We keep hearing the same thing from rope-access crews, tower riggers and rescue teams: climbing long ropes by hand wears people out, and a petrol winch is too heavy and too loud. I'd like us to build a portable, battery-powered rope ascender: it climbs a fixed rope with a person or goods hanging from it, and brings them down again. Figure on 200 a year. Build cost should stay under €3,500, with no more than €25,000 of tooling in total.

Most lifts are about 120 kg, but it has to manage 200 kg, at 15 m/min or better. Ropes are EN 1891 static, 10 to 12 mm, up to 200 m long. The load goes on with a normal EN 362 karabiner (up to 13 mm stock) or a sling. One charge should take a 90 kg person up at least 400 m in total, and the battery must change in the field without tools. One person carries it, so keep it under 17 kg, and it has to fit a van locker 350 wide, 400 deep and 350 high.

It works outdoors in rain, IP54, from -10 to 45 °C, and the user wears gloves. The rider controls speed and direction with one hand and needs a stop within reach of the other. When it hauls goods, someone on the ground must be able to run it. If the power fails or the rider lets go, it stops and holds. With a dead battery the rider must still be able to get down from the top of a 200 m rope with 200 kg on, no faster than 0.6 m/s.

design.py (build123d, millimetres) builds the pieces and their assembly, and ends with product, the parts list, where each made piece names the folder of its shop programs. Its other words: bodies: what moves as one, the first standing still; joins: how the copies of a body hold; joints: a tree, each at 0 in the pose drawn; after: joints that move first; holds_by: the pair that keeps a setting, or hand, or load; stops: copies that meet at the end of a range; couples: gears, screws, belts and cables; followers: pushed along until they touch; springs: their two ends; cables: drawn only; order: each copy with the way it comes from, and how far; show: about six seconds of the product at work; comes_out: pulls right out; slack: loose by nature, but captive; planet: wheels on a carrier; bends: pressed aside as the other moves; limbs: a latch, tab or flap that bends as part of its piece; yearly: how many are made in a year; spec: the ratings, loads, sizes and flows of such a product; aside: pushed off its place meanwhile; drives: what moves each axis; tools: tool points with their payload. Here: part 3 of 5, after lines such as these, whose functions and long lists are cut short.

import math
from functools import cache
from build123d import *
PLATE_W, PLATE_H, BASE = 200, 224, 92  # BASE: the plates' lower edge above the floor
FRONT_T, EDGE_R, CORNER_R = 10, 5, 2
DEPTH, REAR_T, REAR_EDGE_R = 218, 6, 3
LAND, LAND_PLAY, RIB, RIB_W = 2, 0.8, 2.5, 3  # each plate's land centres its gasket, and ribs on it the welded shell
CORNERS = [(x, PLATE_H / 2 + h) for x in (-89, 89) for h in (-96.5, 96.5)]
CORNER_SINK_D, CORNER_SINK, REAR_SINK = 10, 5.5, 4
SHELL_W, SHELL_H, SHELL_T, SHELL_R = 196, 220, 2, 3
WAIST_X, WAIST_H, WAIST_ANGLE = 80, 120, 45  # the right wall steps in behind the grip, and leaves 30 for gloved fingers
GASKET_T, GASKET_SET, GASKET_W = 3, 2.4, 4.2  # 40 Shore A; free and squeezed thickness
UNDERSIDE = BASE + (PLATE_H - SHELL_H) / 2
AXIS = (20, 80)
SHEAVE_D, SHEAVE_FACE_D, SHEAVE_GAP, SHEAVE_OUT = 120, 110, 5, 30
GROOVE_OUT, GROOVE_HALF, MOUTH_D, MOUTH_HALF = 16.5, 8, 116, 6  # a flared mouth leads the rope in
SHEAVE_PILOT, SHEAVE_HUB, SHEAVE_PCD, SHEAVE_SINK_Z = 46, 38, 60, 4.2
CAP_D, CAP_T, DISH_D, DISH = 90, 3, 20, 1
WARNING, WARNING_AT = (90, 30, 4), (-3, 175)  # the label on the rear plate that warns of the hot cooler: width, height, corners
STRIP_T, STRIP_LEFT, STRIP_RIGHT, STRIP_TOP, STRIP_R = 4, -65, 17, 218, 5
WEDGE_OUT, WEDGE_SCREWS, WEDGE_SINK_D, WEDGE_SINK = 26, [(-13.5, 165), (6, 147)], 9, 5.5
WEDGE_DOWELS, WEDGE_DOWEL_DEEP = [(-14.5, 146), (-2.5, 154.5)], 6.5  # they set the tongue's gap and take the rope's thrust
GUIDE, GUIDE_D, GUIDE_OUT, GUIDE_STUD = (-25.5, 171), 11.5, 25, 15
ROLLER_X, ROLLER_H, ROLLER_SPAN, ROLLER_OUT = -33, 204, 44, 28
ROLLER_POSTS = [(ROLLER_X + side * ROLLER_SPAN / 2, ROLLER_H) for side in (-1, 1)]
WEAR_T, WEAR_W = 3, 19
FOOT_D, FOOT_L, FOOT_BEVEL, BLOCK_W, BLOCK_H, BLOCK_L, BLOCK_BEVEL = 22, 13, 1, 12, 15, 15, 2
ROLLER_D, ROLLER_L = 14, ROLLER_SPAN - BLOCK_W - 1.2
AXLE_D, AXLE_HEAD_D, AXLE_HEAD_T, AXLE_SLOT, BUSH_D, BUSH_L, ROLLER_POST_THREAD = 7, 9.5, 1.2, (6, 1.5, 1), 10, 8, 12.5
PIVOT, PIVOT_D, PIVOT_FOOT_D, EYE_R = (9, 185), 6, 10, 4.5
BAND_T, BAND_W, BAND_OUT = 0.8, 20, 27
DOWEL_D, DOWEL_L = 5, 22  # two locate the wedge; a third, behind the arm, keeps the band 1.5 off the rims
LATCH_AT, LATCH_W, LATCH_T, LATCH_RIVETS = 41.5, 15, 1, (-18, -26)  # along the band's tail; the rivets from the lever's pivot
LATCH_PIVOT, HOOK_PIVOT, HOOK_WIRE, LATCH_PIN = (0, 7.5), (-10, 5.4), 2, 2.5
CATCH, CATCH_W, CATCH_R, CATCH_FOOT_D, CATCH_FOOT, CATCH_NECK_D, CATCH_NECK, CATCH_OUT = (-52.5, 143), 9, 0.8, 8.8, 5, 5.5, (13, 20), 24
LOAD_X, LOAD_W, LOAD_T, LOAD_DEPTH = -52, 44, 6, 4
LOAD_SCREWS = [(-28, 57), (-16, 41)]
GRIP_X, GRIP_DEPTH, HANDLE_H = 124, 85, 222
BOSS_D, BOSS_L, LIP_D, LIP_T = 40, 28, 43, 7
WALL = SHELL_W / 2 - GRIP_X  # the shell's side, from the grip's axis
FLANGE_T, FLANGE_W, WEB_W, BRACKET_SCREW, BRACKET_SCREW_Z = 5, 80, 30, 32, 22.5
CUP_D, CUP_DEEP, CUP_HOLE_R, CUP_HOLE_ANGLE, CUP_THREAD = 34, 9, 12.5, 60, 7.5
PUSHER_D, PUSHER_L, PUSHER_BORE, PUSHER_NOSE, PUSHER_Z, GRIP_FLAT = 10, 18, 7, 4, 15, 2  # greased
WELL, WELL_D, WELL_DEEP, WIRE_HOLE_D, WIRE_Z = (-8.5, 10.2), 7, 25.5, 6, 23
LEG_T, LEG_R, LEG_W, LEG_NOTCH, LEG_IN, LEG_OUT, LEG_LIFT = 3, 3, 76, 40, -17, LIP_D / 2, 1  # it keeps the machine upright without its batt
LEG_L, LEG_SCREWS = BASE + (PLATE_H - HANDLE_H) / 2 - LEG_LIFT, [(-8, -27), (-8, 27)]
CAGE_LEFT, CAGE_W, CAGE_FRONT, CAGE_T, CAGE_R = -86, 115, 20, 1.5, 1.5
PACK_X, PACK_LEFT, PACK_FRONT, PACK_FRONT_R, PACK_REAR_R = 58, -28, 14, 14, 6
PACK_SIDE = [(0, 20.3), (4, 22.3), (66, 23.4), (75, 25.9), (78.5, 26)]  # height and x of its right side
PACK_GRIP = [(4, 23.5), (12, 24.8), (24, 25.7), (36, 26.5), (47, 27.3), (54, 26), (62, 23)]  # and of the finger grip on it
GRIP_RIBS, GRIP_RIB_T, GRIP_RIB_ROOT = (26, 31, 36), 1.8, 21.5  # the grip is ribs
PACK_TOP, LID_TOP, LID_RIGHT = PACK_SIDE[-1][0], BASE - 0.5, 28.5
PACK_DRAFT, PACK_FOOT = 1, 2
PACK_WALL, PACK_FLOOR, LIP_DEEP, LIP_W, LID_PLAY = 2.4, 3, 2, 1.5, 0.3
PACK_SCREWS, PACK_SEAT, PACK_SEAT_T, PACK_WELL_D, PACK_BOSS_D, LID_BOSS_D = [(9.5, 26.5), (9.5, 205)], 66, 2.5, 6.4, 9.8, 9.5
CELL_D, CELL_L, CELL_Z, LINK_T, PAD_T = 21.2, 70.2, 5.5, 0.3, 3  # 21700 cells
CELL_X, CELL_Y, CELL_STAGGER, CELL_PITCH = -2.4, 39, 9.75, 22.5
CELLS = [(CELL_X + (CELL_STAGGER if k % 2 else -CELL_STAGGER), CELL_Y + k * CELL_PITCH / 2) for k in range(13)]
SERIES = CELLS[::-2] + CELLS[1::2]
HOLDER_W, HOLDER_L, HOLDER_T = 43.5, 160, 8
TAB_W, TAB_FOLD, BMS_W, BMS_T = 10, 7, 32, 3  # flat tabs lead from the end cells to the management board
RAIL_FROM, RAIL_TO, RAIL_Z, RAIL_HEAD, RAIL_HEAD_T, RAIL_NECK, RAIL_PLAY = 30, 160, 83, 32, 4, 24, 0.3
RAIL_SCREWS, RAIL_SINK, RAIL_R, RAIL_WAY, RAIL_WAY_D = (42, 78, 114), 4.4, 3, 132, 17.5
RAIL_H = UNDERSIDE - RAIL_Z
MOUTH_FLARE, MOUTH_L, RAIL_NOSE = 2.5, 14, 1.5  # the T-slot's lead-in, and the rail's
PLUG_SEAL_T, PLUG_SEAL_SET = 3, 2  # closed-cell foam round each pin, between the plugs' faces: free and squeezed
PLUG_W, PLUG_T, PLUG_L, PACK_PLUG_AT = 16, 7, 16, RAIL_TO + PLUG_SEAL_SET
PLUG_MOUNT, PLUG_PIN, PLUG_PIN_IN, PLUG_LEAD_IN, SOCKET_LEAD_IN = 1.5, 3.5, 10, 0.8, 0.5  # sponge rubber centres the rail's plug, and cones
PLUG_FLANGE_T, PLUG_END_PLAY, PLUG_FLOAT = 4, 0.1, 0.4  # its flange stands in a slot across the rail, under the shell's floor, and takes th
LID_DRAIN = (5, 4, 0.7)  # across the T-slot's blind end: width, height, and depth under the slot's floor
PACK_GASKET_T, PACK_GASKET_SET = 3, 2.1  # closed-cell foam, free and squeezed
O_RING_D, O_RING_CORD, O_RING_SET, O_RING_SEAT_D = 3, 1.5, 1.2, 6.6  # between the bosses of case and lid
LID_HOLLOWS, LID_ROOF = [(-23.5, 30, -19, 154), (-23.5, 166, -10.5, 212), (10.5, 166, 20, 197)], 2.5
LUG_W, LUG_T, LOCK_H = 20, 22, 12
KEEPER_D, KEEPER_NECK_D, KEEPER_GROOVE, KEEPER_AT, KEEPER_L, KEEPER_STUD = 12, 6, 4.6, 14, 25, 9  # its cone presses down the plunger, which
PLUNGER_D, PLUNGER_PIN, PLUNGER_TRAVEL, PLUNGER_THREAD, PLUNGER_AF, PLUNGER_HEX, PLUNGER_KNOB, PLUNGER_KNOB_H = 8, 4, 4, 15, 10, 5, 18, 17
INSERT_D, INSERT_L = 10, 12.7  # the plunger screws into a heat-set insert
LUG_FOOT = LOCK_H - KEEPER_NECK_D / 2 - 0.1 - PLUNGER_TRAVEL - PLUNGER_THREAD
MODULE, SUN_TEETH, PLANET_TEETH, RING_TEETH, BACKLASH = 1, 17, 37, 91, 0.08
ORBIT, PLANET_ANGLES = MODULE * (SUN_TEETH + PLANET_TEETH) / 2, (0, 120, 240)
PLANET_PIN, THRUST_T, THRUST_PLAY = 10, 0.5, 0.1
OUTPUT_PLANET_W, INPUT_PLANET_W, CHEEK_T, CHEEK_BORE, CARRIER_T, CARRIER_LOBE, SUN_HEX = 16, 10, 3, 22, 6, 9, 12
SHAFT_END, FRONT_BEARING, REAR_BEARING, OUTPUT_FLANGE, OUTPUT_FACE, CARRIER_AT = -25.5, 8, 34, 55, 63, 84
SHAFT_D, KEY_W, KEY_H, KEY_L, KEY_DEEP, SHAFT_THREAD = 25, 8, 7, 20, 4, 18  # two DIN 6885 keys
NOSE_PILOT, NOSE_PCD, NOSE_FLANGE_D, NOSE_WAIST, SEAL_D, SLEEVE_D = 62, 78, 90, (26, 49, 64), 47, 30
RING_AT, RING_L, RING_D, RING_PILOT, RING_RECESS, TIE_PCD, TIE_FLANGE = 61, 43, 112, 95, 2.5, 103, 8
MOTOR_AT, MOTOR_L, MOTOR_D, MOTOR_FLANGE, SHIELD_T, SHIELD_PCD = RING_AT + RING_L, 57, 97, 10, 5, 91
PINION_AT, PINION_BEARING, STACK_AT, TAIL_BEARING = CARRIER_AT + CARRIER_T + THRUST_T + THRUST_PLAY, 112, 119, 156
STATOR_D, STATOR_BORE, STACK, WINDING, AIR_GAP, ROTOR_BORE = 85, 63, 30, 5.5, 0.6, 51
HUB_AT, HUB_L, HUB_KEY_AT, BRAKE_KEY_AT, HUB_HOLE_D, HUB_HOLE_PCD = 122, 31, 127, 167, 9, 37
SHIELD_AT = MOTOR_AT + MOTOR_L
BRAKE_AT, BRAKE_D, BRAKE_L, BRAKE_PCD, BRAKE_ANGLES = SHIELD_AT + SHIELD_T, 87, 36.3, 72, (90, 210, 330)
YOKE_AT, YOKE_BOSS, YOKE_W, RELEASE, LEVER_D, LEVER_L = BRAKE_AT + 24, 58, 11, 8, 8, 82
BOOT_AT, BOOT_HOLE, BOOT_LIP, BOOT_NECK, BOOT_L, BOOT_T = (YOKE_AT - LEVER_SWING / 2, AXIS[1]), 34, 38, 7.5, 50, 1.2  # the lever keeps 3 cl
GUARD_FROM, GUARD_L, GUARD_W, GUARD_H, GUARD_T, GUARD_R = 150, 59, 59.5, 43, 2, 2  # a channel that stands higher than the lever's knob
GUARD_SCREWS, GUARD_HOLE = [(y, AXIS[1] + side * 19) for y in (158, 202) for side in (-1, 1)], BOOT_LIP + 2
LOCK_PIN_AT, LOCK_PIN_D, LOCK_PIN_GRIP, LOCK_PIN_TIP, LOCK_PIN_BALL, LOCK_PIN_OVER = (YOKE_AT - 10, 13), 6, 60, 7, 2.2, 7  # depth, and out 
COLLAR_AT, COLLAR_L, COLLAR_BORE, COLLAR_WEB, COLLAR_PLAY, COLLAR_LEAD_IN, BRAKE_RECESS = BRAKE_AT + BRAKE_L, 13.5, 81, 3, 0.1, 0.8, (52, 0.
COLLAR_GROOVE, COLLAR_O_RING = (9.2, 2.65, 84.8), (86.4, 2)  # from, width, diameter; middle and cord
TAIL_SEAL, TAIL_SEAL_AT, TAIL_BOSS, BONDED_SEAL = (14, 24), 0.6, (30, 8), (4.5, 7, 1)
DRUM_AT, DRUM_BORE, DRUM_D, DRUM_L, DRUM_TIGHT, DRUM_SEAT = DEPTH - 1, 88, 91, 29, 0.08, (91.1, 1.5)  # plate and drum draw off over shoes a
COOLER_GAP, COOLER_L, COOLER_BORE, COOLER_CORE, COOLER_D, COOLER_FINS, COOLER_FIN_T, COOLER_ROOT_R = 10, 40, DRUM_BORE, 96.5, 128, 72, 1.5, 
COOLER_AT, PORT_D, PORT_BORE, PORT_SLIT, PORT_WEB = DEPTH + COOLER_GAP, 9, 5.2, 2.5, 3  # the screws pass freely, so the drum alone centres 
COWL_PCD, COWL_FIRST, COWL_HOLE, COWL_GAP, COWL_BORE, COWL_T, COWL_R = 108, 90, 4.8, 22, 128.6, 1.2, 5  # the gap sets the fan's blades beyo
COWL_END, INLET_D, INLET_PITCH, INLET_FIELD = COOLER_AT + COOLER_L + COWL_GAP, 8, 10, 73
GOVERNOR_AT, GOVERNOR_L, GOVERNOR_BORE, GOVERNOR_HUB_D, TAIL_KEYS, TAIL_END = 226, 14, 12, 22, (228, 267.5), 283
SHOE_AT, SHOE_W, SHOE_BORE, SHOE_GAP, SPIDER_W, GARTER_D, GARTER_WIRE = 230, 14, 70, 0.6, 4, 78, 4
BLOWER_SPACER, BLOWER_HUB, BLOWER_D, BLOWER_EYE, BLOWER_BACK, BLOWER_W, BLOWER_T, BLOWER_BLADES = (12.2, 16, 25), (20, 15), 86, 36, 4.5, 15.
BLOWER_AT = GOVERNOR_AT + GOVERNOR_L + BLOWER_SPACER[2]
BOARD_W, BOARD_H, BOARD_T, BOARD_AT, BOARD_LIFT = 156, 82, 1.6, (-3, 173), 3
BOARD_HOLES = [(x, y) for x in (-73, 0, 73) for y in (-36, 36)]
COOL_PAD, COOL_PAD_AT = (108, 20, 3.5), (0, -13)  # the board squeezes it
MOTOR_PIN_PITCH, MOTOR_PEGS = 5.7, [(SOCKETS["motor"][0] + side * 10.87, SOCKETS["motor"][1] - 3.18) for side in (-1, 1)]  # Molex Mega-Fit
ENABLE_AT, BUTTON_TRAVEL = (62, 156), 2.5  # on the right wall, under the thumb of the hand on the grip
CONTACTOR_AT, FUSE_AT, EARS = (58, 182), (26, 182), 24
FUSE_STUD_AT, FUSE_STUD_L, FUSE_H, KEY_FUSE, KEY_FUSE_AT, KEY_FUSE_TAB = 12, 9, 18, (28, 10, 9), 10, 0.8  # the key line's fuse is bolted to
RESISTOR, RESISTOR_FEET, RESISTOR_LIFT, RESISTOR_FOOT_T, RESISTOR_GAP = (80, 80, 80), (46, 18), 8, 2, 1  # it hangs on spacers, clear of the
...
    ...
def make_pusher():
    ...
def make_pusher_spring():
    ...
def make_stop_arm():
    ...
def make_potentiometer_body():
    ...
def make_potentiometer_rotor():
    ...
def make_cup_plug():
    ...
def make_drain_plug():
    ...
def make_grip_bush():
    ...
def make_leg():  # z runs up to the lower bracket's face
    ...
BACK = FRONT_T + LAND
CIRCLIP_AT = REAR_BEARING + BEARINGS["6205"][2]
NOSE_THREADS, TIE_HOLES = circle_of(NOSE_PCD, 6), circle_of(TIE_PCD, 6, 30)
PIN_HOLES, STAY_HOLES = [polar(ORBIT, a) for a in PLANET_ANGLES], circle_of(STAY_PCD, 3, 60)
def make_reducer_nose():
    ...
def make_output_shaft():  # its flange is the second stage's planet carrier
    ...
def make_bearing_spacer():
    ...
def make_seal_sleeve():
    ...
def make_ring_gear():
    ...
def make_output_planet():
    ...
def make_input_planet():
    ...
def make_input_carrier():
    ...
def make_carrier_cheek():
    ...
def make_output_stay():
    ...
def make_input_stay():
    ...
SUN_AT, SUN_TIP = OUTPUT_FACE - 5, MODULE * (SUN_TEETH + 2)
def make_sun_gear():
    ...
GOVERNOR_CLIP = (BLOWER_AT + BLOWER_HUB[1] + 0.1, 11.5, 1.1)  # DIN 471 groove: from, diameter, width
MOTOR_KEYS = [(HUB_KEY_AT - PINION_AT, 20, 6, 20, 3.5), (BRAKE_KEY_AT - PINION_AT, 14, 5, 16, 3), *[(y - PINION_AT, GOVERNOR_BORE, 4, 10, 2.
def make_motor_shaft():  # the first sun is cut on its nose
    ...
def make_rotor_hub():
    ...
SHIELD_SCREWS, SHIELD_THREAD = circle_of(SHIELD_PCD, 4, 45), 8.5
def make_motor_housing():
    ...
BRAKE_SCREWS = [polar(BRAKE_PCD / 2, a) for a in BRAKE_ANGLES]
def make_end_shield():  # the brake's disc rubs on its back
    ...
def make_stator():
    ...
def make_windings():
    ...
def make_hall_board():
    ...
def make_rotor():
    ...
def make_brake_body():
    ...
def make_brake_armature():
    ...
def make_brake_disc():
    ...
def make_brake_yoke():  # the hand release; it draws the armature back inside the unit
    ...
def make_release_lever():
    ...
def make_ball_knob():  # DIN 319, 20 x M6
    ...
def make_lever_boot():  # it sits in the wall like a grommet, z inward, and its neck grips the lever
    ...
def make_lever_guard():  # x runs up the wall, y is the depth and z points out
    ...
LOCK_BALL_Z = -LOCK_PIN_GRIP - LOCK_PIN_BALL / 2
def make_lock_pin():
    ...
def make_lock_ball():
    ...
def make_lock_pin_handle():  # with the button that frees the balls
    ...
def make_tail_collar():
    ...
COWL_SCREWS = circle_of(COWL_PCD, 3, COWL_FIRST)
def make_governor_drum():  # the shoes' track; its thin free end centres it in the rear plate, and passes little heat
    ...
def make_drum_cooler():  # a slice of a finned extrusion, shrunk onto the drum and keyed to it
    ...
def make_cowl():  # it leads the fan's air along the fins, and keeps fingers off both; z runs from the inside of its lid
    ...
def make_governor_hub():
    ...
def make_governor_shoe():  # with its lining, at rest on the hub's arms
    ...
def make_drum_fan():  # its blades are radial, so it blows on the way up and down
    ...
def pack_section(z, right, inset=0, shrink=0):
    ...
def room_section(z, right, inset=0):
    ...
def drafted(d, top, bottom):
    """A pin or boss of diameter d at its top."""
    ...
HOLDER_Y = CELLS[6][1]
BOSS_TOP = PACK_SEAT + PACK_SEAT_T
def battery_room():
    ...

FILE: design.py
def grip_rib():
    with BuildPart() as rib:
        with BuildSketch(Plane.YZ.offset(GRIP_RIB_ROOT)):
            Rectangle(GRIP_RIB_T, 2 * PACK_TOP)
        extrude(amount=8, taper=2 * PACK_DRAFT)
        with BuildSketch(Plane.XZ):
            Polygon((GRIP_RIB_ROOT, PACK_GRIP[0][0] - 0.5), *[(x, z) for z, x in PACK_GRIP], (GRIP_RIB_ROOT, PACK_GRIP[-1][0]), align=None)
        extrude(amount=GRIP_RIB_T, both=True, mode=Mode.INTERSECT)
    return rib.part


@cache
def make_battery_case():
    with BuildPart() as case:
        loft([pack_section(z, right, 0 if z else PACK_FOOT) for z, right in PACK_SIDE], ruled=True)
        with Locations(*[(0, y) for y in GRIP_RIBS]):
            add(grip_rib())
        add(battery_room(), mode=Mode.SUBTRACT)
        with Locations(*PACK_SCREWS):  # the screws go in from below, through wells
            add(drafted(PACK_WELL_D, PACK_SEAT, 0), mode=Mode.SUBTRACT)
            Cylinder(CLEAR[3] / 2, BOSS_TOP, align=UP, mode=Mode.SUBTRACT)
    return case.part


def battery_gasket_outline():
    return pack_section(*PACK_SIDE[-1]) - room_section(*PACK_SIDE[-1])


@cache
def make_battery_gasket():
    with BuildPart() as gasket:
        extrude(Pos(0, 0, -PACK_TOP) * battery_gasket_outline(), PACK_GASKET_T, dir=(0, 0, 1))
    return gasket.part


@cache
def make_battery_lid():
    with BuildPart() as lid:
        loft([pack_section(PACK_TOP + PACK_GASKET_SET, PACK_SIDE[-1][1]), pack_section(LID_TOP - 5, LID_RIGHT), pack_section(LID_TOP, LID_RIGHT)], ruled=True)
        extrude(room_section(*PACK_SIDE[-1], LID_PLAY), PACK_GASKET_SET, dir=(0, 0, 1))
        extrude(room_section(*PACK_SIDE[-1], LID_PLAY) - room_section(*PACK_SIDE[-1], LID_PLAY + LIP_W), LIP_DEEP, dir=(0, 0, -1))
        with Locations(*[(x, y, BOSS_TOP) for x, y in PACK_SCREWS]):
            Cylinder(LID_BOSS_D / 2, PACK_TOP - BOSS_TOP, align=UP)
            Cylinder(1.15, 12, align=UP, mode=Mode.SUBTRACT)
            Cylinder(O_RING_SEAT_D / 2, O_RING_SET, align=UP, mode=Mode.SUBTRACT)
        for x0, y0, x1, y1 in LID_HOLLOWS:
            with Locations((x0, y0, PACK_TOP)):
                Box(x1 - x0, y1 - y0, LID_TOP - LID_ROOF - PACK_TOP, align=Align.MIN, mode=Mode.SUBTRACT)
        with Locations((0, 0, RAIL_Z - RAIL_PLAY)):  # the T-slot
            Box(RAIL_HEAD + 2 * RAIL_PLAY, PACK_PLUG_AT, RAIL_HEAD_T + 2 * RAIL_PLAY, align=(Align.CENTER, Align.MIN, Align.MIN), mode=Mode.SUBTRACT)
            Box(RAIL_NECK + 2 * RAIL_PLAY, PACK_PLUG_AT, 20, align=(Align.CENTER, Align.MIN, Align.MIN), mode=Mode.SUBTRACT)
        for y, flare in ((PACK_FRONT, MOUTH_FLARE), (PACK_FRONT + MOUTH_L, 0)):  # its mouth
            with BuildSketch(Plane.XZ.offset(-y)):
                with Locations((0, RAIL_Z - RAIL_PLAY - flare / 3)):
                    Rectangle(RAIL_HEAD + 2 * (RAIL_PLAY + flare), RAIL_HEAD_T + 2 * RAIL_PLAY + 4 * flare / 3, align=(Align.CENTER, Align.MIN))
                with Locations((0, RAIL_Z)):
                    Rectangle(RAIL_NECK + 2 * (RAIL_PLAY + flare), 20, align=(Align.CENTER, Align.MIN))
        loft(ruled=True, mode=Mode.SUBTRACT)
        with Locations((0, PACK_PLUG_AT, RAIL_Z - RAIL_PLAY - LID_DRAIN[2])):  # rain leaves the slot at both sides
            Box(4 * LID_RIGHT, *LID_DRAIN[:2], align=(Align.CENTER, Align.MAX, Align.MIN), mode=Mode.SUBTRACT)
        with Locations((0, PACK_PLUG_AT, RAIL_Z - 0.1)):  # the plug's seat
            Box(PLUG_W + 0.2, PLUG_L, PLUG_T + 0.2, align=(Align.CENTER, Align.MIN, Align.MIN), mode=Mode.SUBTRACT)
        with Locations((0, PACK_PLUG_AT + PLUG_L, PACK_TOP)):  # the well for its leads
            Box(PLUG_W - 4, 18.5, RAIL_Z + PLUG_T - PACK_TOP, align=(Align.CENTER, Align.MIN, Align.MIN), mode=Mode.SUBTRACT)
        with BuildSketch(Plane.XZ.offset(-DEPTH)):  # the lug goes over the keeper, and carries the plunger under it
            with Locations((0, BASE + LOCK_H)):
                Circle(LUG_W / 2)
                Rectangle(LUG_W, LOCK_H - LUG_FOOT, align=(Align.CENTER, Align.MAX))
        extrude(amount=-LUG_T)
        with Locations(Location((0, DEPTH, BASE + LOCK_H), (90, 0, 0))):
            CounterSinkHole(KEEPER_D / 2 + RAIL_PLAY, KEEPER_D / 2 + RAIL_PLAY + 1, LUG_T, 90)
        with Locations((0, DEPTH + KEEPER_AT, BASE + LUG_FOOT)):
            Cylinder(INSERT_D / 2, INSERT_L, align=UP, mode=Mode.SUBTRACT)
            Cylinder(PLUNGER_D / 2 + RAIL_PLAY, LOCK_H - LUG_FOOT, align=UP, mode=Mode.SUBTRACT)
    return lid.part


@cache
def make_cell_holder():
    with BuildPart() as holder:
        with BuildSketch():
            RectangleRounded(HOLDER_W, HOLDER_L, 4)
            with Locations(*[(x - CELL_X, y - HOLDER_Y) for x, y in CELLS]):
                Circle(CELL_D / 2 + 0.1, mode=Mode.SUBTRACT)
            with Locations((PACK_SCREWS[0][0] - CELL_X, PACK_SCREWS[0][1] - HOLDER_Y)):  # the case's front boss locates it
                Circle(PACK_BOSS_D / 2 + 1.4, mode=Mode.SUBTRACT)
        extrude(amount=HOLDER_T)
    return holder.part


def cell_pad_outline():
    with BuildSketch() as sketch:
        with Locations((0, -14)):  # the end cells stay free for their tabs
            RectangleRounded(HOLDER_W - 6, HOLDER_L - 42, 4)
    return sketch.sketch


@cache
def make_cell_pad():
    with BuildPart() as pad:
        extrude(cell_pad_outline(), PAD_T)
    return pad.part


@cache
def make_cell():
    return turned(half_section((0, 0), (CELL_D, 0, 0.5), (CELL_D, CELL_L, 0.5), (0, CELL_L)))


@cache
def make_cell_link():
    with BuildPart() as link:
        with Locations((CELL_PITCH / 2, 0, 0)):
            Box(CELL_PITCH + 8, 10, LINK_T, align=UP)
    return link.part


BMS_AT = HOLDER_Y + HOLDER_L / 2


@cache
def make_pack_tab(cell):  # from under an end cell at that depth, folded onto the management board
    with BuildPart() as tab:
        with Locations((0, cell - 4, 0)):
            Box(TAB_W, BMS_AT + BMS_T + LINK_T - cell + 4, LINK_T, align=(Align.CENTER, Align.MIN, Align.MAX))
        with Locations((0, BMS_AT + BMS_T, 0)):
            Box(TAB_W, LINK_T, TAB_FOLD, align=(Align.CENTER, Align.MIN, Align.MIN))
    return tab.part


@cache
def make_battery_guard():
    with BuildPart() as module:
        Box(BMS_W, BMS_T, CELL_L, align=(Align.CENTER, Align.MIN, Align.MIN))
        with Locations((0, BMS_T, TAB_FOLD + 3)):
            Box(BMS_W - 4, 6, 44, align=(Align.CENTER, Align.MIN, Align.MIN))
    return module.part


@cache
def make_battery_plug():
    with BuildPart() as plug:
        Box(PLUG_W, PLUG_L, PLUG_T, align=(Align.CENTER, Align.MIN, Align.MIN))
        with Locations(*[Location((x, 0, PLUG_T / 2), (90, 0, 0)) for x in (-POLE, POLE)]):
            CounterSinkHole(PLUG_PIN / 2 + 0.05, PLUG_PIN / 2 + SOCKET_LEAD_IN, PLUG_PIN_IN + 2, 60)
    return plug.part


@cache
def make_rail_plug():
    with BuildPart() as plug:
        Box(PLUG_W, PLUG_L, PLUG_T, align=(Align.CENTER, Align.MAX, Align.MIN))
        with Locations((0, -PLUG_L, RAIL_HEAD_T + PLUG_FLOAT)):
            Box(RAIL_NECK - 2 * PLUG_FLOAT, PLUG_FLANGE_T, RAIL_H - RAIL_HEAD_T - 2 * PLUG_FLOAT, align=(Align.CENTER, Align.MIN, Align.MIN))
        with Locations(*[Location((x, 0, PLUG_T / 2), (-90, 0, 0)) for x in (-POLE, POLE)]):
            add(turned(half_section((0, 0), (PLUG_PIN, 0), (PLUG_PIN, PLUG_SEAL_SET + PLUG_PIN_IN, PLUG_LEAD_IN), (0, PLUG_SEAL_SET + PLUG_PIN_IN))))
    return plug.part


def plug_seal_outline():
    with BuildSketch() as sketch:
        RectangleRounded(PLUG_W, PLUG_T, 1)
        with GridLocations(2 * POLE, 0, 2, 1):
            Circle(PLUG_PIN / 2 + 0.05, mode=Mode.SUBTRACT)
    return sketch.sketch


@cache
def make_plug_seal():
    with BuildPart() as seal:
        extrude(plug_seal_outline(), PLUG_SEAL_T)
    return seal.part


@cache
def make_plug_mount():
    with BuildPart() as mount:
        Box(PLUG_W + 2 * PLUG_MOUNT, PLUG_L - PLUG_FLANGE_T - PLUG_END_PLAY, RAIL_H, align=(Align.CENTER, Align.MAX, Align.MIN))
        Box(PLUG_W, PLUG_L, PLUG_T, align=(Align.CENTER, Align.MAX, Align.MIN), mode=Mode.SUBTRACT)
    return mount.part


KEEPER = half_section((0, -KEEPER_STUD), (6, -KEEPER_STUD, 0.6), (6, -2), (4.6, -2), (4.6, 0), (KEEPER_D, 0), (KEEPER_D, KEEPER_AT - KEEPER_GROOVE / 2), (KEEPER_NECK_D, KEEPER_AT - KEEPER_GROOVE / 2),
                      (KEEPER_NECK_D, KEEPER_AT + KEEPER_GROOVE / 2), (KEEPER_D, KEEPER_AT + KEEPER_GROOVE / 2), (KEEPER_D, KEEPER_AT + KEEPER_GROOVE / 2 + 1.2), (4, KEEPER_L), (0, KEEPER_L))
KEEPER_HOLE_D, KEEPER_HOLE_AT = 3, 5  # for a tommy bar


@cache
def make_battery_keeper():
    with BuildPart() as keeper:
        revolve(spun(KEEPER), Axis.Z)
        with Locations(Location((0, 0, KEEPER_HOLE_AT), (0, 90, 0))):
            Hole(KEEPER_HOLE_D / 2)
    return keeper.part


@cache
def make_plunger_body():
    with BuildPart() as body:
        revolve(spun(shank(PLUNGER_D, PLUNGER_THREAD)), Axis.Z)
        with BuildSketch():
            RegularPolygon(PLUNGER_AF / 2, 6, major_radius=False)
        extrude(amount=PLUNGER_HEX)
        Hole(PLUNGER_PIN / 2 + 0.03)
    return body.part


@cache
def make_plunger():
    tip, low, top = -PLUNGER_THREAD - PLUNGER_TRAVEL, PLUNGER_HEX + 0.3, PLUNGER_HEX + 0.3 + PLUNGER_KNOB_H
    with BuildPart() as plunger:
        revolve(spun(half_section((0, tip), (PLUNGER_PIN, tip, 0.3), (PLUNGER_PIN, low), (11, low), (11, low + 5), (PLUNGER_KNOB, low + 10), (PLUNGER_KNOB, top), (0, top))), Axis.Z)
        fillet(plunger.edges().group_by(Axis.Z)[-1], 5)
    return plunger.part


def rail_outline(width, radius):
    with BuildSketch() as sketch:
        with Locations((0, RAIL_FROM)):
            RectangleRounded(width, RAIL_TO - RAIL_FROM, radius, align=(Align.CENTER, Align.MIN))
    return sketch.sketch


@cache
def make_battery_rail():
    with BuildPart() as rail:
        extrude(rail_outline(RAIL_HEAD, RAIL_R), RAIL_HEAD_T)
        extrude(rail_outline(RAIL_NECK, RAIL_NOSE), RAIL_H)
        extrude(rail_seat(), RAIL_H, mode=Mode.SUBTRACT)
        extrude(Pos(0, 0, RAIL_HEAD_T) * flange_slot(), RAIL_H, mode=Mode.SUBTRACT)
        with Locations(*[Location((0, y, 0), (180, 0, 0)) for y in RAIL_SCREWS]):
            CounterBoreHole(CLEAR[4] / 2, 4, RAIL_SINK)
    return rail.part


def rail_seat():
    with BuildSketch() as sketch:
        with Locations((0, RAIL_WAY - RAIL_WAY_D / 2)):
            RectangleRounded(PLUG_W + 2 * PLUG_MOUNT, 50, 7, align=(Align.CENTER, Align.MIN))
    return sketch.sketch


def flange_slot():
    with BuildSketch() as sketch:
        with Locations((0, RAIL_TO - PLUG_L + PLUG_FLANGE_T / 2)):
            Rectangle(RAIL_HEAD, PLUG_FLANGE_T + 2 * PLUG_END_PLAY)
    return sketch.sketch

# ---------------------------------------------------------------- electrics

@cache
def make_controller_board():
    with BuildPart() as board:
        with BuildSketch():
            Rectangle(BOARD_W, BOARD_H)
            with Locations(*BOARD_HOLES):
                Circle(1.6, mode=Mode.SUBTRACT)
            with Locations(*MOTOR_PEGS):
                Circle(1.5, mode=Mode.SUBTRACT)
        extrude(amount=BOARD_T)
    return board.part


@cache
def make_thermal_pad():
    with BuildPart() as pad:
        Box(*COOL_PAD, align=UP)
    return pad.part


def eared(width):
    with BuildSketch() as sketch:
        SlotCenterToCenter(2 * EARS, width, rotation=90)
        with GridLocations(0, 2 * EARS, 1, 2):
            Circle(CLEAR[4] / 2, mode=Mode.SUBTRACT)
    return sketch.sketch


@cache
def make_contactor():
    with BuildPart() as contactor:
        extrude(eared(12), 3)
        Cylinder(18, 42, align=UP)
        with Locations((-9, 0, 42), (9, 0, 42)):
            Cylinder(3, 6, align=UP)
    return contactor.part


@cache
def make_fuse_holder():
    with BuildPart() as holder:
        extrude(eared(14), 3)
        Box(16, 36, FUSE_H, align=UP)
        with Locations((0, -FUSE_STUD_AT, FUSE_H), (0, FUSE_STUD_AT, FUSE_H)):
            Cylinder(2.5, FUSE_STUD_L, align=UP)
    return holder.part


@cache
def make_key_fuse():
    with BuildPart() as fuse:
        with BuildSketch():
            SlotCenterPoint((-KEY_FUSE_AT / 2, 0), (0, 0), KEY_FUSE[1])
            Circle(2.65, mode=Mode.SUBTRACT)
        extrude(amount=KEY_FUSE_TAB)
        with Locations((-KEY_FUSE_AT, 0)):
            Box(*KEY_FUSE, align=(Align.MAX, Align.CENTER, Align.MIN))
    return fuse.part


FAN_Z, FAN_SCREWS = FAN_S / 2 - RESISTOR[2], [(a * FAN_PITCH / 2, b * FAN_PITCH / 2) for a in (-1, 1) for b in (-1, 1)]


@cache
def make_dump_resistor():  # an element lies over and one under a tunnel of fins
    width, length, height = RESISTOR
    with BuildPart() as resistor:
        Box(width, length, height, align=DOWN)
        with BuildSketch(Plane.XZ):
            with Locations((0, FAN_Z)):
                with GridLocations(FIN_PITCH, 0, FIN_COUNT, 1):
                    Rectangle(FIN_GAP, FIN_H)
                with Locations(*FAN_SCREWS):
                    Rectangle(11, 8, mode=Mode.SUBTRACT)
        extrude(amount=length / 2, both=True, mode=Mode.SUBTRACT)
        with Locations((0, -length / 2)):
            Box(*TERMINAL_BOX, align=(Align.CENTER, Align.MIN, Align.MIN))
        Box(2 * RESISTOR_FEET[0] + 12, 2 * RESISTOR_FEET[1] + 12, RESISTOR_FOOT_T, align=DOWN)
        with GridLocations(2 * RESISTOR_FEET[0], 2 * RESISTOR_FEET[1], 2, 2):
            Hole(CLEAR[5] / 2)
        with Locations(*[Location((x, -length / 2, FAN_Z + z), (90, 0, 0)) for x, z in FAN_SCREWS]):
            Cylinder(2, FAN_THREAD, align=DOWN, mode=Mode.SUBTRACT)
    return resistor.part


def fan_shield_outline():
    with BuildSketch() as sketch:
        RectangleRounded(FAN_S, FAN_S, 4.2)
        Circle(FAN_BORE / 2 - 0.5, mode=Mode.SUBTRACT)
        with Locations(*FAN_SCREWS):
            Circle(CLEAR[4] / 2, mode=Mode.SUBTRACT)
    return sketch.sketch


@cache
def make_fan_shield():  # it keeps the resistor's heat out of the fan
    with BuildPart() as shield:
        extrude(fan_shield_outline(), FAN_SHIELD_T)
    return shield.part


@cache
def make_fan_frame():  # it blows towards -z
    with BuildPart() as frame:
        with BuildSketch(Plane.XY, Plane.XY.offset(FAN_T - FAN_FLANGE)):
            RectangleRounded(FAN_S, FAN_S, 4.2)
        extrude(amount=FAN_FLANGE)
        Cylinder(FAN_S / 2 - 0.2, FAN_T, align=UP)
        with Locations(*FAN_SCREWS):
            Cylinder(3.5, FAN_T, align=UP)
        Hole(FAN_BORE / 2)
        Cylinder(FAN_HUB / 2, FAN_ARM, align=UP)
        with PolarLocations(0, 3):
            Box(FAN_BORE / 2 + 0.5, 3.8, FAN_ARM, align=(Align.MIN, Align.CENTER, Align.MIN))
        with Locations(*FAN_SCREWS):
            Hole(FAN_HOLE / 2)
    return frame.part


@cache
def make_fan_rotor():  # its blades are flat
    low, high = FAN_ARM + 0.4, FAN_T - 0.5
    with BuildPart() as rotor:
        with Locations((0, 0, (low + high) / 2)):
            with PolarLocations(FAN_BORE / 4 + FAN_HUB / 4 - 2, FAN_BLADES):
                Box(FAN_BORE / 2 - FAN_HUB / 2 + 4, 20, 1, rotation=(48, 0, 0))
            Cylinder(FAN_BORE / 2 - 0.8, high - low, mode=Mode.INTERSECT)
            Cylinder(FAN_HUB / 2, high - low)
    return rotor.part


@cache
def make_grommet(hole, bore, tight=0.3):  # pushed in from inside, until its lip springs out behind the sheet
    return turned(half_section((bore, 1.5), (hole + 4, 1.5, 0.5), (hole + 4, 0), (hole + tight, 0), (hole + tight, -SHELL_T), (hole + tight + 0.5, -SHELL_T), (hole - 0.6, -SHELL_T - 1.4), (bore, -SHELL_T - 1.4)))


@cache
def make_lead_grommet():  # it seals round each of the cage's four leads
    with BuildPart() as bush:
        add(make_grommet(*GROMMET, 0.9))
        with Locations(*GROMMET_WAYS):
            Hole(CAGE_LEAD / 2)
    return bush.part


@cache
def make_strain_relief():  # it grips the two power leads
    with BuildPart() as bush:
        add(make_grommet(*GLAND))
        with Locations(*[Location((x, -2.2, -1), (27, 0, 0)) for x in (-POLE, POLE)]):
            Cylinder(POWER_LEAD / 2, 10, mode=Mode.SUBTRACT)
    return bush.part


@cache
def make_stop_body():
    with BuildPart() as body:
        revolve(spun(half_section((0, -9.5), (16, -9.5), (16, 0), (20, 0), (20, 5, 0.8), (13.3, 5), (13.3, -0.5), (0, -0.5))), Axis.Z)
    return body.part


@cache
def make_stop_head():
    with BuildPart() as head:
        with Locations((0, 0, 13)):
            Cylinder(15, 14, align=UP)
        fillet(head.edges().group_by(Axis.Z)[-1], 7)
        fillet(head.edges().group_by(Axis.Z)[0], 1.5)
        with Locations((0, 0, 3.5)):
            Cylinder(6.55, 10, align=UP)
    return head.part


@cache
def make_stop_contacts():
    with BuildPart() as contacts:
        with Locations((0, 0, -9.5)):
            Box(20, 20, 6, align=DOWN)
            Box(17.3, 17.8, 18.5, align=DOWN)
        with Locations((0, 0, -28)):
            with GridLocations(8.8, 13.4, 2, 2):
                Box(2.8, 0.5, 6, align=DOWN)
    return contacts.part


@cache
def make_panel_nut():
    with BuildPart() as nut:
        with BuildSketch():
            RegularPolygon(9.5, 6, major_radius=False)
            Circle(8, mode=Mode.SUBTRACT)
        extrude(amount=4)
    return nut.part


@cache
def make_main_switch():
    with BuildPart() as switch:
        revolve(spun(half_section((0, -26), (14, -26), (14, -16), (16, -16), (16, 0), (19, 0), (19, 2, 1), (13, 2), (13, 1.4), (12, 1.4), (12, 2.4), (0, 2.4))), Axis.Z)
        with Locations((-3, 0, -26), (3, 0, -26)):
            Box(0.5, 2.8, 6, align=DOWN)
    return switch.part


@cache
def make_enable_body():
    with BuildPart() as body:
        revolve(spun(half_section((0, -26), (14, -26), (14, -16), (16, -16), (16, 0), (18, 0), (18, 2, 1), (12.1, 2), (12.1, -1 - BUTTON_TRAVEL), (0, -1 - BUTTON_TRAVEL))), Axis.Z)
        with Locations((-3, 0, -26), (3, 0, -26)):
            Box(0.5, 2.8, 6, align=DOWN)
    return body.part


@cache
def make_enable_button():
    return turned(half_section((0, -1), (12, -1), (12, 5, 0.6), (0, 5)))


@cache
def make_receiver():
    with BuildPart() as receiver:
        Box(32, 22, 12, align=UP)
        Cylinder(4, SHELL_T + 7, align=DOWN)
    return receiver.part


@cache
def make_aerial():
    return turned(half_section((8, 0), (12, 0), (12, 10), (9, 14), (8, 34, 2), (0, 34), (0, 8), (8, 8)))


# ---------------------------------------------------------------- standard parts

def shank(d, length):
    return half_section((0, -length), (d, -length, 0.12 * d), (d, 0), (0, 0))


def socket(across, top, deep):
    with BuildPart() as room:
        with BuildSketch(Plane.XY.offset(top)):
            RegularPolygon(across / 2, 6, major_radius=False)
        extrude(amount=-deep)
    return room.part


@cache
def make_cap_screw(d, length):  # ISO 4762
    head, key = CAP_HEAD[d]
    with BuildPart() as screw:
        revolve(spun(half_section((0, -length), (d, -length, 0.12 * d), (d, 0), (head, 0), (head, d, 0.1 * d), (0, d))), Axis.Z)
        add(socket(key, d, 0.55 * d), mode=Mode.SUBTRACT)
    return screw.part


def domed(head, high):
    return [(head / 2, 0), (head / 2, 0.15 * high), (0.45 * head, 0.42 * high), (0.35 * head, 0.76 * high), (0.24 * head, high), (0, high)]


@cache
def make_button_screw(d, length):  # ISO 7380
    head, high, key = BUTTON_HEAD[d]
    with BuildPart() as screw:
        revolve(spun(shank(d, length)[:-1] + domed(head, high)), Axis.Z)
        add(socket(key, high, 0.65 * high), mode=Mode.SUBTRACT)
    return screw.part


@cache
def make_pan_screw(d, length, point=0):  # ISO 7045; with a point, a tapping screw
    head, high = 1.87 * d, 0.8 * d
    with BuildPart() as screw:
        revolve(spun(half_section((0, -length), (0.2 * d if point else 0.76 * d, -length), (d, (point or 0.12 * d) - length), (d, 0), (head, 0), (head, 0.5 * high), (0.6 * head, high), (0, high))), Axis.Z)
        with Locations((0, 0, high)):
            for angle in (0, 90):
                Box(d, 0.2 * d, 0.6 * high, rotation=(0, 0, angle), align=DOWN, mode=Mode.SUBTRACT)
    return screw.part


@cache
def make_dome_nut():  # DIN 1587, M5
    with BuildPart() as nut:
        with BuildSketch():
            RegularPolygon(4, 6, major_radius=False)
        extrude(amount=4)
        Cylinder(3.8, 10, align=UP)
        fillet(nut.edges().group_by(Axis.Z)[-1], 3.6)
        Cylinder(2.5, 6, align=UP, mode=Mode.SUBTRACT)
    return nut.part


@cache
def make_nut():  # ISO 4032, M5
    with BuildPart() as nut:
        with BuildSketch():
            RegularPolygon(4, 6, major_radius=False)
            Circle(2.5, mode=Mode.SUBTRACT)
        extrude(amount=4.7)
    return nut.part


@cache
def make_lock_nut():  # ISO 7040, M6
    with BuildPart() as nut:
        with BuildSketch():
            RegularPolygon(5, 6, major_radius=False)
        extrude(amount=5.2)
        Cylinder(4.6, 7, align=UP)
        Hole(3)
    return nut.part


@cache
def make_clinch_nut(d):
    body, neck = CLINCH[d]
    return turned(half_section((d, -0.9), (neck, -0.9), (neck, 0), (body, 0), (body, 2), (d, 2)))


@cache
def make_rivet():
    grip = BAND_T + LATCH_T
    return turned(half_section((0, -grip - 1.5), (2.4, -grip - 1.2), (4.4, -grip), (LATCH_PIN, -grip), (LATCH_PIN, 0), (4.4, 0), (2.4, 1.2), (0, 1.5)))


@cache
def make_ring(bore, outside, length):
    """Washers, bushes and spacers."""
    return turned(tube(bore, outside, length))


@cache
def make_torus(middle, cord):
    """O-rings and the garter spring."""
    with BuildPart() as ring:
        Torus(middle / 2, cord / 2)
    return ring.part


def make_needle_bearing_cup():
    with BuildPart() as cup:
        Cylinder(NEEDLE_BEARING_OD / 2, NEEDLE_BEARING_L)
        fillet(cup.edges().filter_by(GeomType.CIRCLE), 0.8 * NEEDLE_BEARING_WALL)  # drawn and rolled over
        Cylinder(NEEDLE_BEARING_OD / 2 - NEEDLE_BEARING_WALL, NEEDLE_BEARING_L - 2 * NEEDLE_BEARING_WALL, mode=Mode.SUBTRACT)
        Cylinder(NEEDLE_BEARING_BORE / 2 + 0.2 * NEEDLE_BEARING_NEEDLE, NEEDLE_BEARING_L, mode=Mode.SUBTRACT)  # the lips keep the cage in
    return Pos(0, 0, NEEDLE_BEARING_L / 2) * cup.part


def make_needle_bearing_needles():
    middle, room = (NEEDLE_BEARING_BORE + NEEDLE_BEARING_NEEDLE) / 2, NEEDLE_BEARING_L - 2 * NEEDLE_BEARING_WALL
    with BuildPart() as needles:
        Cylinder(middle + 0.25 * NEEDLE_BEARING_NEEDLE, room - 0.2)  # the cage
        Cylinder(middle - 0.2 * NEEDLE_BEARING_NEEDLE, room, mode=Mode.SUBTRACT)
        with PolarLocations(middle, NEEDLE_BEARING_N):
            Cylinder(NEEDLE_BEARING_NEEDLE / 2 - 0.01, room - 0.4 * NEEDLE_BEARING_NEEDLE - 0.6)
    return Pos(0, 0, NEEDLE_BEARING_L / 2) * needles.part


@cache
def make_inner_ring(name):
    bore, _, width, inner = BEARINGS[name]
    return turned(tube(bore, inner, width))


@cache
def make_outer_ring(name):  # with its balls and seals
    _, outside, width, inner = BEARINGS[name]
    race = outside - (inner - BEARINGS[name][0])
    return turned(half_section((inner + 0.1, 0.3), (race, 0.3), (race, 0), (outside, 0), (outside, width), (race, width), (race, width - 0.3), (inner + 0.1, width - 0.3)))


@cache
def make_circlip(bore, outside, thick, gap):
    with BuildPart() as clip:
        revolve(spun(tube(bore, outside, thick)), Axis.Z)
        Box(outside, gap, thick, align=(Align.MAX, Align.CENTER, Align.MIN), mode=Mode.SUBTRACT)
    return clip.part


@cache
def make_shaft_seal(bore, outside):  # DIN 3760, 7 wide
    return turned(half_section((outside, 0, 0.4), (outside, 7, 0.4), (outside - 4, 7), (outside - 4, 2), (bore + 5, 2), (bore + 5, 6), (bore + 2, 6), (bore, 5), (bore, 4.4), (bore + 2, 2), (bore + 2, 0)))


@cache
def make_pin(d, length):  # hardened, ground to h6
    return turned(half_section((0, 0), (d, 0, 0.5), (d, length, 0.5), (0, length)))


@cache
def make_key(width, high, length, square=False):  # DIN 6885: it lies along z and rises along x
    with BuildPart() as key:
        with BuildSketch(Plane.ZY):
            with Locations((length / 2, 0)):
                Rectangle(length, width) if square else SlotOverall(length, width)
        extrude(amount=-high)
    return key.part


# ---------------------------------------------------------------- places

def front(place=(0, 0), out=0, turn=0):
    """On the front plate, z towards the viewer."""
    return Pos(place[0], -out, BASE + place[1]) * Rot(90, 0, 0) * Rot(0, 0, turn)


def behind(place, depth, turn=0):
    """The same place, z away from the viewer."""
    return Pos(place[0], depth, BASE + place[1]) * Rot(-90, 0, 0) * Rot(0, 0, turn)


def drive(depth, place=(0, 0), turn=0):
    return behind(AXIS, depth) * Pos(*place) * Rot(0, 0, turn)


def left_wall(place, out=0):
    """At (depth, h) on the shell's left side, z pointing out."""
    return Pos(-SHELL_W / 2 - out, place[0], BASE + place[1]) * LEFT


def spot(place):
    return [round(v, 3) for v in place.position]


OVER, RIGHT, LEFT = Rot(180, 0, 0), Rot(0, 90, 0), Rot(0, -90, 0)
MIDDLE = BASE + PLATE_H / 2
GRIP_PLACE = Pos(GRIP_X, GRIP_DEPTH, MIDDLE)
BRACKETS = [GRIP_PLACE * Pos(0, 0, -HANDLE_H / 2), GRIP_PLACE * Pos(0, 0, HANDLE_H / 2) * OVER]
AXLE_PLACE = front((ROLLER_X, ROLLER_H), ROLLER_OUT) * RIGHT
AXLE_HEAD = AXLE_PLACE * Pos(0, 0, -(ROLLER_SPAN + BLOCK_W) / 2)
LATCH = front() * LATCH_PLACE
PACK = Pos(PACK_X, 0, 0)
LOCK_PIN = Pos(-SHELL_W / 2 - LOCK_PIN_AT[1], LOCK_PIN_AT[0], BASE + AXIS[1] + GUARD_W / 2) * Rot(0, 0, 90)
LOCK_BALLS = [LOCK_PIN * Pos(side * (LOCK_PIN_OVER - LOCK_PIN_BALL) / 2, 0, LOCK_BALL_Z) for side in (-1, 1)]
ENABLE = Pos(WAIST_X, ENABLE_AT[0], BASE + ENABLE_AT[1]) * RIGHT
PLUNGER = PACK * Pos(0, DEPTH + KEEPER_AT, BASE + LUG_FOOT) * OVER
RESISTOR_TOP = UNDERSIDE - RESISTOR_LIFT
FAN = Pos(RESISTOR_AT[0], RESISTOR_AT[1] - RESISTOR[1] / 2 - FAN_SHIELD_T, RESISTOR_TOP + FAN_Z) * Rot(90, 0, 0)
KEY_FUSE_PLACE = behind((FUSE_AT[0], FUSE_AT[1] + FUSE_STUD_AT), BACK + FUSE_H)
LAND_DEPTH = DEPTH - REAR_T - LAND
BOARD = front(BOARD_AT, BOARD_LIFT - LAND_DEPTH)
STAGES = [(OUTPUT_FACE, OUTPUT_PLANET_W), (CARRIER_AT + CARRIER_T, INPUT_PLANET_W)]  # the carrier's face, the planets' width
PLANETS = [(drive(face + THRUST_T + THRUST_PLAY, polar(ORBIT, a), a * (1 + SUN_TEETH / PLANET_TEETH)), width) for face, width in STAGES for a in PLANET_ANGLES]
NEEDLES = [place * Pos(0, 0, (width - NEEDLE_BEARING_L) / 2) for place, width in PLANETS]
THRUSTS = [place * Pos(0, 0, z) for place, width in PLANETS for z in (-THRUST_T - THRUST_PLAY, width + THRUST_PLAY)]
LINKS = [Pos(*a, CELL_Z + CELL_L if k % 2 else CELL_Z - LINK_T) * Rot(0, 0, math.degrees(math.atan2(b[1] - a[1], b[0] - a[0]))) for k, (a, b) in enumerate(zip(SERIES, SERIES[1:]))]

if __name__ == "__main__":
    assembly = Compound(children=[
        front() * make_front_plate(),  # Front plate-1
        front(out=-DEPTH) * make_rear_plate(),  # Rear plate-1
        *[behind(c, BACK) * make_corner_post() for c in CORNERS],  # Corner post
        *[front(c, -CORNER_SINK) * make_cap_screw(5, 16) for c in CORNERS],  # Front screw, thread lock
        *[behind(c, DEPTH - REAR_SINK) * make_cap_screw(5, 16) for c in CORNERS],  # Rear screw, thread lock
        *[behind((0, PLATE_H / 2), y) * make_gasket() for y in (FRONT_T, DEPTH - REAR_T - GASKET_T)],  # Gasket
        Pos(0, SHELL_FROM, MIDDLE) * make_left_shell(),  # Left shell-1
        Pos(0, SHELL_FROM, MIDDLE) * make_right_shell(),  # Right shell-1
        *[Pos(x, y, UNDERSIDE + SHELL_T) * make_clinch_nut(4) for x, y in FLOOR_NUTS],  # Floor nut
        *[Pos(SHELL_W / 2 - SHELL_T, y, MIDDLE + z) * LEFT * make_clinch_nut(5) for y, z in WALL_NUTS],  # Wall nut
        Pos(*GROMMET_AT, UNDERSIDE + SHELL_T) * make_lead_grommet(),  # Grommet-1
        BRACKETS[1] * Pos(WALL - SHELL_T, WELL[1], WIRE_Z) * LEFT * make_grommet(*WIRE_GROMMET),  # Grip lead grommet-1
        Pos(PACK_X, RAIL_WAY, UNDERSIDE + SHELL_T) * make_strain_relief(),  # Strain relief grommet-1
        Pos(CAGE_LEFT, CAGE_FRONT, 0) * make_cage(),  # Cage-1
        *[Pos(x, y, UNDERSIDE - CAGE_T) * OVER * make_button_screw(4, 8) for x, y in CAGE_NUTS],  # Cage screw, thread lock
        front(out=-LOAD_DEPTH) * make_load_eye(),  # Load eye-1
        *[front(p) * make_button_screw(6, 10) for p in LOAD_SCREWS],  # Load eye screw, thread lock
        front() * make_raised_strip(),  # Raised strip-1
        front(out=STRIP_T) * make_wedge(),  # Wedge-1
        *[front(p, WEDGE_OUT - WEDGE_SINK) * make_cap_screw(5, 30) for p in WEDGE_SCREWS],  # Wedge screw, thread lock
        front(GUIDE, STRIP_T, 8) * make_guide_pin(),  # Guide pin-1
        front((ROLLER_X, ROLLER_H), STRIP_T) * make_wear_plate(),  # Wear plate-1
        *[front(p, STRIP_T + WEAR_T) * make_roller_post() for p in ROLLER_POSTS],  # Roller post
        *[behind(p, BACK) * make_cap_screw(6, 30) for p in ROLLER_POSTS],  # Roller post screw, thread lock
        AXLE_PLACE * Pos(0, 0, -ROLLER_L / 2) * make_roller(),  # Roller-1
        *[AXLE_PLACE * Pos(0, 0, z) * make_ring(AXLE_D, BUSH_D, BUSH_L) for z in (-ROLLER_L / 2 - 0.1, ROLLER_L / 2 + 0.1 - BUSH_L)],  # Roller bush
        AXLE_HEAD * make_roller_axle(),  # Roller axle-1
        AXLE_HEAD * Pos(0, 0, AXLE_L) * make_dome_nut(),  # Dome nut, thread lock-1
        front(DOWELS[0], -BACK) * make_pin(DOWEL_D, DOWEL_L),  # Band stop pin-1
        *[front(p, -BACK) * make_pin(DOWEL_D, DOWEL_L) for p in WEDGE_DOWELS],  # Wedge dowel
        front(PIVOT, STRIP_T) * make_arm_post(),  # Arm post-1
        behind(PIVOT, BACK) * make_lock_nut(),  # Arm post nut-1
        front(PIVOT, STRIP_T + CLIP_Z + 0.05) * make_circlip(5.7, 7.8, 0.7, 1.2),  # Arm circlip-1
        front() * make_band_arm(),  # Band arm-1
        front() * make_guard_band(),  # Guard band-1
        *[front() * p * make_button_screw(4, 5) for p in BAND_SCREW_PLACES],  # Band screw, thread lock
        *[front() * p * make_rivet() for p in RIVET_PLACES],  # Latch rivet
        LATCH * make_latch_base(),  # Latch base-1
        LATCH * make_latch_lever(),  # Latch lever-1
        LATCH * make_latch_hook(),  # Latch hook-1
        LATCH * make_latch_catch(),  # Latch safety catch-1
        front(CATCH, STRIP_T) * make_catch_post(),  # Catch post-1
        front(CATCH, CATCH_OUT, 30) * make_pan_screw(3, 35),  # Catch screw, thread lock-1
        front(AXIS, SHEAVE_GAP) * make_sheave_back(),  # Sheave back-1
        front(AXIS, GROOVE_OUT) * make_sheave_front(),  # Sheave front-1
        *[front(AXIS, GROOVE_OUT + SHEAVE_SINK_Z) * Pos(*p) * make_cap_screw(6, 14) for p in SHEAVE_SCREWS],  # Sheave screw, thread lock
        front(AXIS, CAP_SEAT) * make_sheave_cap(),  # Sheave cap-1
        front(AXIS, SHEAVE_OUT) * make_label(),  # Label-1
        front(AXIS, SHEAVE_OUT - DISH) * make_cap_screw(6, 20),  # Centre screw, thread lock-1
        *[p * make_handle_bracket() for p in BRACKETS],  # Handle bracket
        *[Pos(SHELL_W / 2 + FLANGE_T, y, MIDDLE + z) * RIGHT * make_button_screw(5, 10) for y, z in WALL_NUTS],  # Bracket screw, thread lock
        *[p * Pos(0, 0, BOSS_L) * make_grip_bush() for p in BRACKETS],  # Grip bush
        BRACKETS[0] * make_drain_plug(),  # Drain plug-1
        BRACKETS[0] * make_leg(),  # Leg-1
        *[BRACKETS[0] * Pos(x, y, -LEG_T) * OVER * make_button_screw(5, 10) for x, y in LEG_SCREWS],  # Leg screw, thread lock
        BRACKETS[1] * make_cup_plug(),  # Cup plug-1
        GRIP_PLACE * OVER * make_grip_shaft(),  # Grip shaft-1
        GRIP_PLACE * make_grip(),  # Grip-1
        *[p * Pos(-GRIP_FLAT, 0, PUSHER_Z) * LEFT * make_pusher() for p in BRACKETS],  # Pusher
        *[p * Pos(WALL, 0, PUSHER_Z) * RIGHT * make_pusher_spring() for p in BRACKETS],  # Pusher spring
        BRACKETS[1] * Pos(0, 0, CUP_DEEP) * make_potentiometer_body(),  # Potentiometer-1
        BRACKETS[1] * Pos(0, 0, CUP_DEEP) * make_potentiometer_rotor(),  # Potentiometer rotor-1
        *[BRACKETS[1] * Pos(x, y, CUP_DEEP - 1.5) * OVER * make_cap_screw(3, 6) for x, y in CUP_HOLES],  # Potentiometer screw
        GRIP_PLACE * OVER * Pos(0, 0, STOP_ARM_Z) * make_stop_arm(),  # Stop arm-1
        *[BRACKETS[0] * Pos(x, y, CUP_DEEP) * OVER * make_cap_screw(3, 6) for x, y in CUP_HOLES],  # Stop screw, thread lock
        drive(0) * make_reducer_nose(),  # Reducer nose-1
        *[front(p) * make_button_screw(6, 25) for p in NOSE_SCREWS],  # Nose screw, thread lock
        drive(0.3) * make_shaft_seal(SLEEVE_D, SEAL_D),  # Shaft seal-1
        *[drive(y) * make_outer_ring("6205") for y in (FRONT_BEARING, REAR_BEARING)],  # Output bearing outer
        *[drive(y) * make_inner_ring("6205") for y in (FRONT_BEARING, REAR_BEARING)],  # Output bearing inner
        drive(CIRCLIP_AT + 0.1) * make_circlip(47, 55, 2, 8),  # Bearing circlip-1
        drive(FRONT_BEARING + BEARINGS["6205"][2]) * make_bearing_spacer(),  # Bearing spacer-1
        drive(-SHEAVE_GAP) * make_seal_sleeve(),  # Seal sleeve-1
        drive(SHAFT_END) * make_output_shaft(),  # Output shaft-1
        *[drive(SHAFT_END, polar(SHAFT_D / 2 - KEY_DEEP, a), a) * make_key(KEY_W, KEY_H, KEY_L, True) for a in (0, 180)],  # Sheave key
        drive(RING_AT) * make_ring_gear(),  # Ring gear-1
        *[drive(RING_AT - TIE_FLANGE, p) * OVER * make_cap_screw(5, 60) for p in TIE_HOLES],  # Tie bolt, thread lock
        *[drive(OUTPUT_FLANGE, p) * make_pin(PLANET_PIN, 28) for p in PIN_HOLES],  # Output planet pin
        *[drive(CARRIER_AT, p) * make_pin(PLANET_PIN, 20) for p in PIN_HOLES],  # Input planet pin
        *[drive(STAGES[0][0], p) * make_output_stay() for p in STAY_HOLES],  # Output stay
        *[drive(STAGES[1][0], p) * make_input_stay() for p in STAY_HOLES],  # Input stay
        *[p * make_output_planet() for p, _ in PLANETS[:3]],  # Output planet
        *[p * make_input_planet() for p, _ in PLANETS[3:]],  # Input planet
        *[p * make_needle_bearing_cup() for p in NEEDLES],  # Needle cup
        *[p * make_needle_bearing_needles() for p in NEEDLES],  # Needle cage
        *[p * make_ring(PLANET_PIN + 0.1, 20, THRUST_T) for p in THRUSTS],  # Thrust washer
        *[drive(face + width + 2 * (THRUST_T + THRUST_PLAY)) * make_carrier_cheek() for face, width in STAGES],  # Carrier cheek
        drive(SUN_AT) * make_outer_ring("688"),  # Sun bearing outer-1
        drive(SUN_AT) * make_inner_ring("688"),  # Sun bearing inner-1
        drive(SUN_AT) * make_sun_gear(),  # Sun gear-1
        drive(CARRIER_AT) * make_input_carrier(),  # Input carrier-1
        drive(MOTOR_AT) * make_motor_housing(),  # Motor housing-1
        drive(PINION_AT) * make_motor_shaft(),  # Motor shaft-1
        drive(PINION_BEARING) * make_outer_ring("6804"),  # Pinion bearing outer-1
        drive(PINION_BEARING) * make_inner_ring("6804"),  # Pinion bearing inner-1
        drive(TAIL_BEARING) * make_outer_ring("6902"),  # Tail bearing outer-1
        drive(TAIL_BEARING) * make_inner_ring("6902"),  # Tail bearing inner-1
        drive(HUB_AT) * make_rotor_hub(),  # Rotor hub-1
        drive(HUB_KEY_AT, (6.5, 0)) * make_key(6, 6, 20),  # Hub key-1
        drive(BRAKE_KEY_AT, (4, 0)) * make_key(5, 5, 16),  # Brake key-1
        drive(STACK_AT) * make_stator(),  # Motor stator-1
        drive(STACK_AT) * make_windings(),  # Motor windings-1
        drive(STACK_AT + STACK + WINDING) * make_hall_board(),  # Hall sensor board-1
        drive(STACK_AT - 2) * make_rotor(),  # Motor rotor-1
        drive(SHIELD_AT) * make_end_shield(),  # End shield-1
        *[drive(BRAKE_AT, p) * make_cap_screw(3, 12) for p in SHIELD_SCREWS],  # Shield screw, thread lock
        drive(BRAKE_AT) * make_brake_body(),  # Brake body-1
        drive(BRAKE_AT) * make_brake_armature(),  # Brake armature-1
        drive(BRAKE_AT) * make_brake_disc(),  # Brake disc-1
        drive(YOKE_AT) * make_brake_yoke(),  # Brake yoke-1
        drive(COLLAR_AT) * make_tail_collar(),  # Tail collar-1
        drive(COLLAR_AT + TAIL_SEAL_AT) * make_shaft_seal(*TAIL_SEAL),  # Tail seal-1
        drive(COLLAR_AT + COLLAR_GROOVE[0] + COLLAR_GROOVE[1] / 2) * make_torus(*COLLAR_O_RING),  # Collar O-ring-1
        *[drive(COLLAR_AT + COLLAR_WEB, p) * make_ring(*BONDED_SEAL) for p in BRAKE_SCREWS],  # Bonded seal
        *[drive(COLLAR_AT + COLLAR_WEB + BONDED_SEAL[2], p) * make_cap_screw(4, 45) for p in BRAKE_SCREWS],  # Brake screw, thread lock
        *[drive(y, (GOVERNOR_BORE / 2 - MOTOR_KEYS[2][4], 0)) * make_key(4, 4, 10) for y in TAIL_KEYS],  # Governor key

        drive(GOVERNOR_AT) * make_governor_hub(),  # Governor hub-1
        *[drive(SHOE_AT, turn=a) * make_governor_shoe() for a in (0, 120, 240)],  # Governor shoe
        drive(SHOE_AT + SHOE_W - GARTER_WIRE / 2) * make_torus(GARTER_D, GARTER_WIRE),  # Governor garter-1
        drive(GOVERNOR_AT + GOVERNOR_L) * make_ring(*BLOWER_SPACER),  # Drum fan spacer-1
        drive(BLOWER_AT) * make_drum_fan(),  # Drum fan-1
        drive(GOVERNOR_CLIP[0] + 0.05) * make_circlip(GOVERNOR_CLIP[1], 15, 1, 1.7),  # Governor circlip-1
        drive(DRUM_AT) * make_governor_drum(),  # Governor drum-1
        drive(COOLER_AT) * make_drum_cooler(),  # Drum cooler-1
        drive(COWL_END) * OVER * Rot(0, 0, -2 * COWL_FIRST) * make_cowl(),  # Cowl-1
        *[drive(DEPTH, p) * make_ring(4.3, 8, COOLER_GAP) for p in COWL_SCREWS],  # Cooler spacer
        *[drive(COOLER_AT + COOLER_L, p) * make_ring(4.3, 8, COWL_GAP) for p in COWL_SCREWS],  # Cowl spacer
        *[drive(COWL_END + COWL_T, p) * make_cap_screw(4, 80) for p in COWL_SCREWS],  # Cowl screw, thread lock
        behind(WARNING_AT, DEPTH) * make_warning_label(),  # Warning label-1
        drive(YOKE_AT, (-YOKE_BOSS, 0)) * LEFT * make_release_lever(),  # Release lever-1
        drive(YOKE_AT, (-YOKE_BOSS - LEVER_L, 0)) * LEFT * make_ball_knob(),  # Release knob-1
        left_wall(BOOT_AT) * Rot(0, 180, 0) * make_lever_boot(),  # Lever boot-1
        left_wall((0, AXIS[1])) * make_lever_guard(),  # Lever guard-1
        *[left_wall(p, -SHELL_T) * OVER * make_clinch_nut(4) for p in GUARD_SCREWS],  # Guard nut
        *[left_wall(p, GUARD_T) * make_button_screw(4, 8) for p in GUARD_SCREWS],  # Guard screw, thread lock
        LOCK_PIN * make_lock_pin(),  # Lock pin-1
        LOCK_PIN * make_lock_pin_handle(),  # Lock pin handle-1
        *[p * make_lock_ball() for p in LOCK_BALLS],  # Lock ball
        PACK * Pos(0, 0, RAIL_Z) * make_battery_rail(),  # Battery rail-1
        *[PACK * Pos(0, y, RAIL_Z + RAIL_SINK) * OVER * make_cap_screw(4, 12) for y in RAIL_SCREWS],  # Rail screw, thread lock
        PACK * Pos(0, RAIL_TO, RAIL_Z) * make_rail_plug(),  # Rail plug-1
        PACK * Pos(0, RAIL_TO, RAIL_Z) * make_plug_mount(),  # Plug mount-1
        PACK * Pos(0, RAIL_TO, RAIL_Z + PLUG_T / 2) * Rot(-90, 0, 0) * make_plug_seal(),  # Plug seal-1
        PACK * make_battery_case(),  # Battery case-1
        PACK * make_battery_lid(),  # Battery lid-1
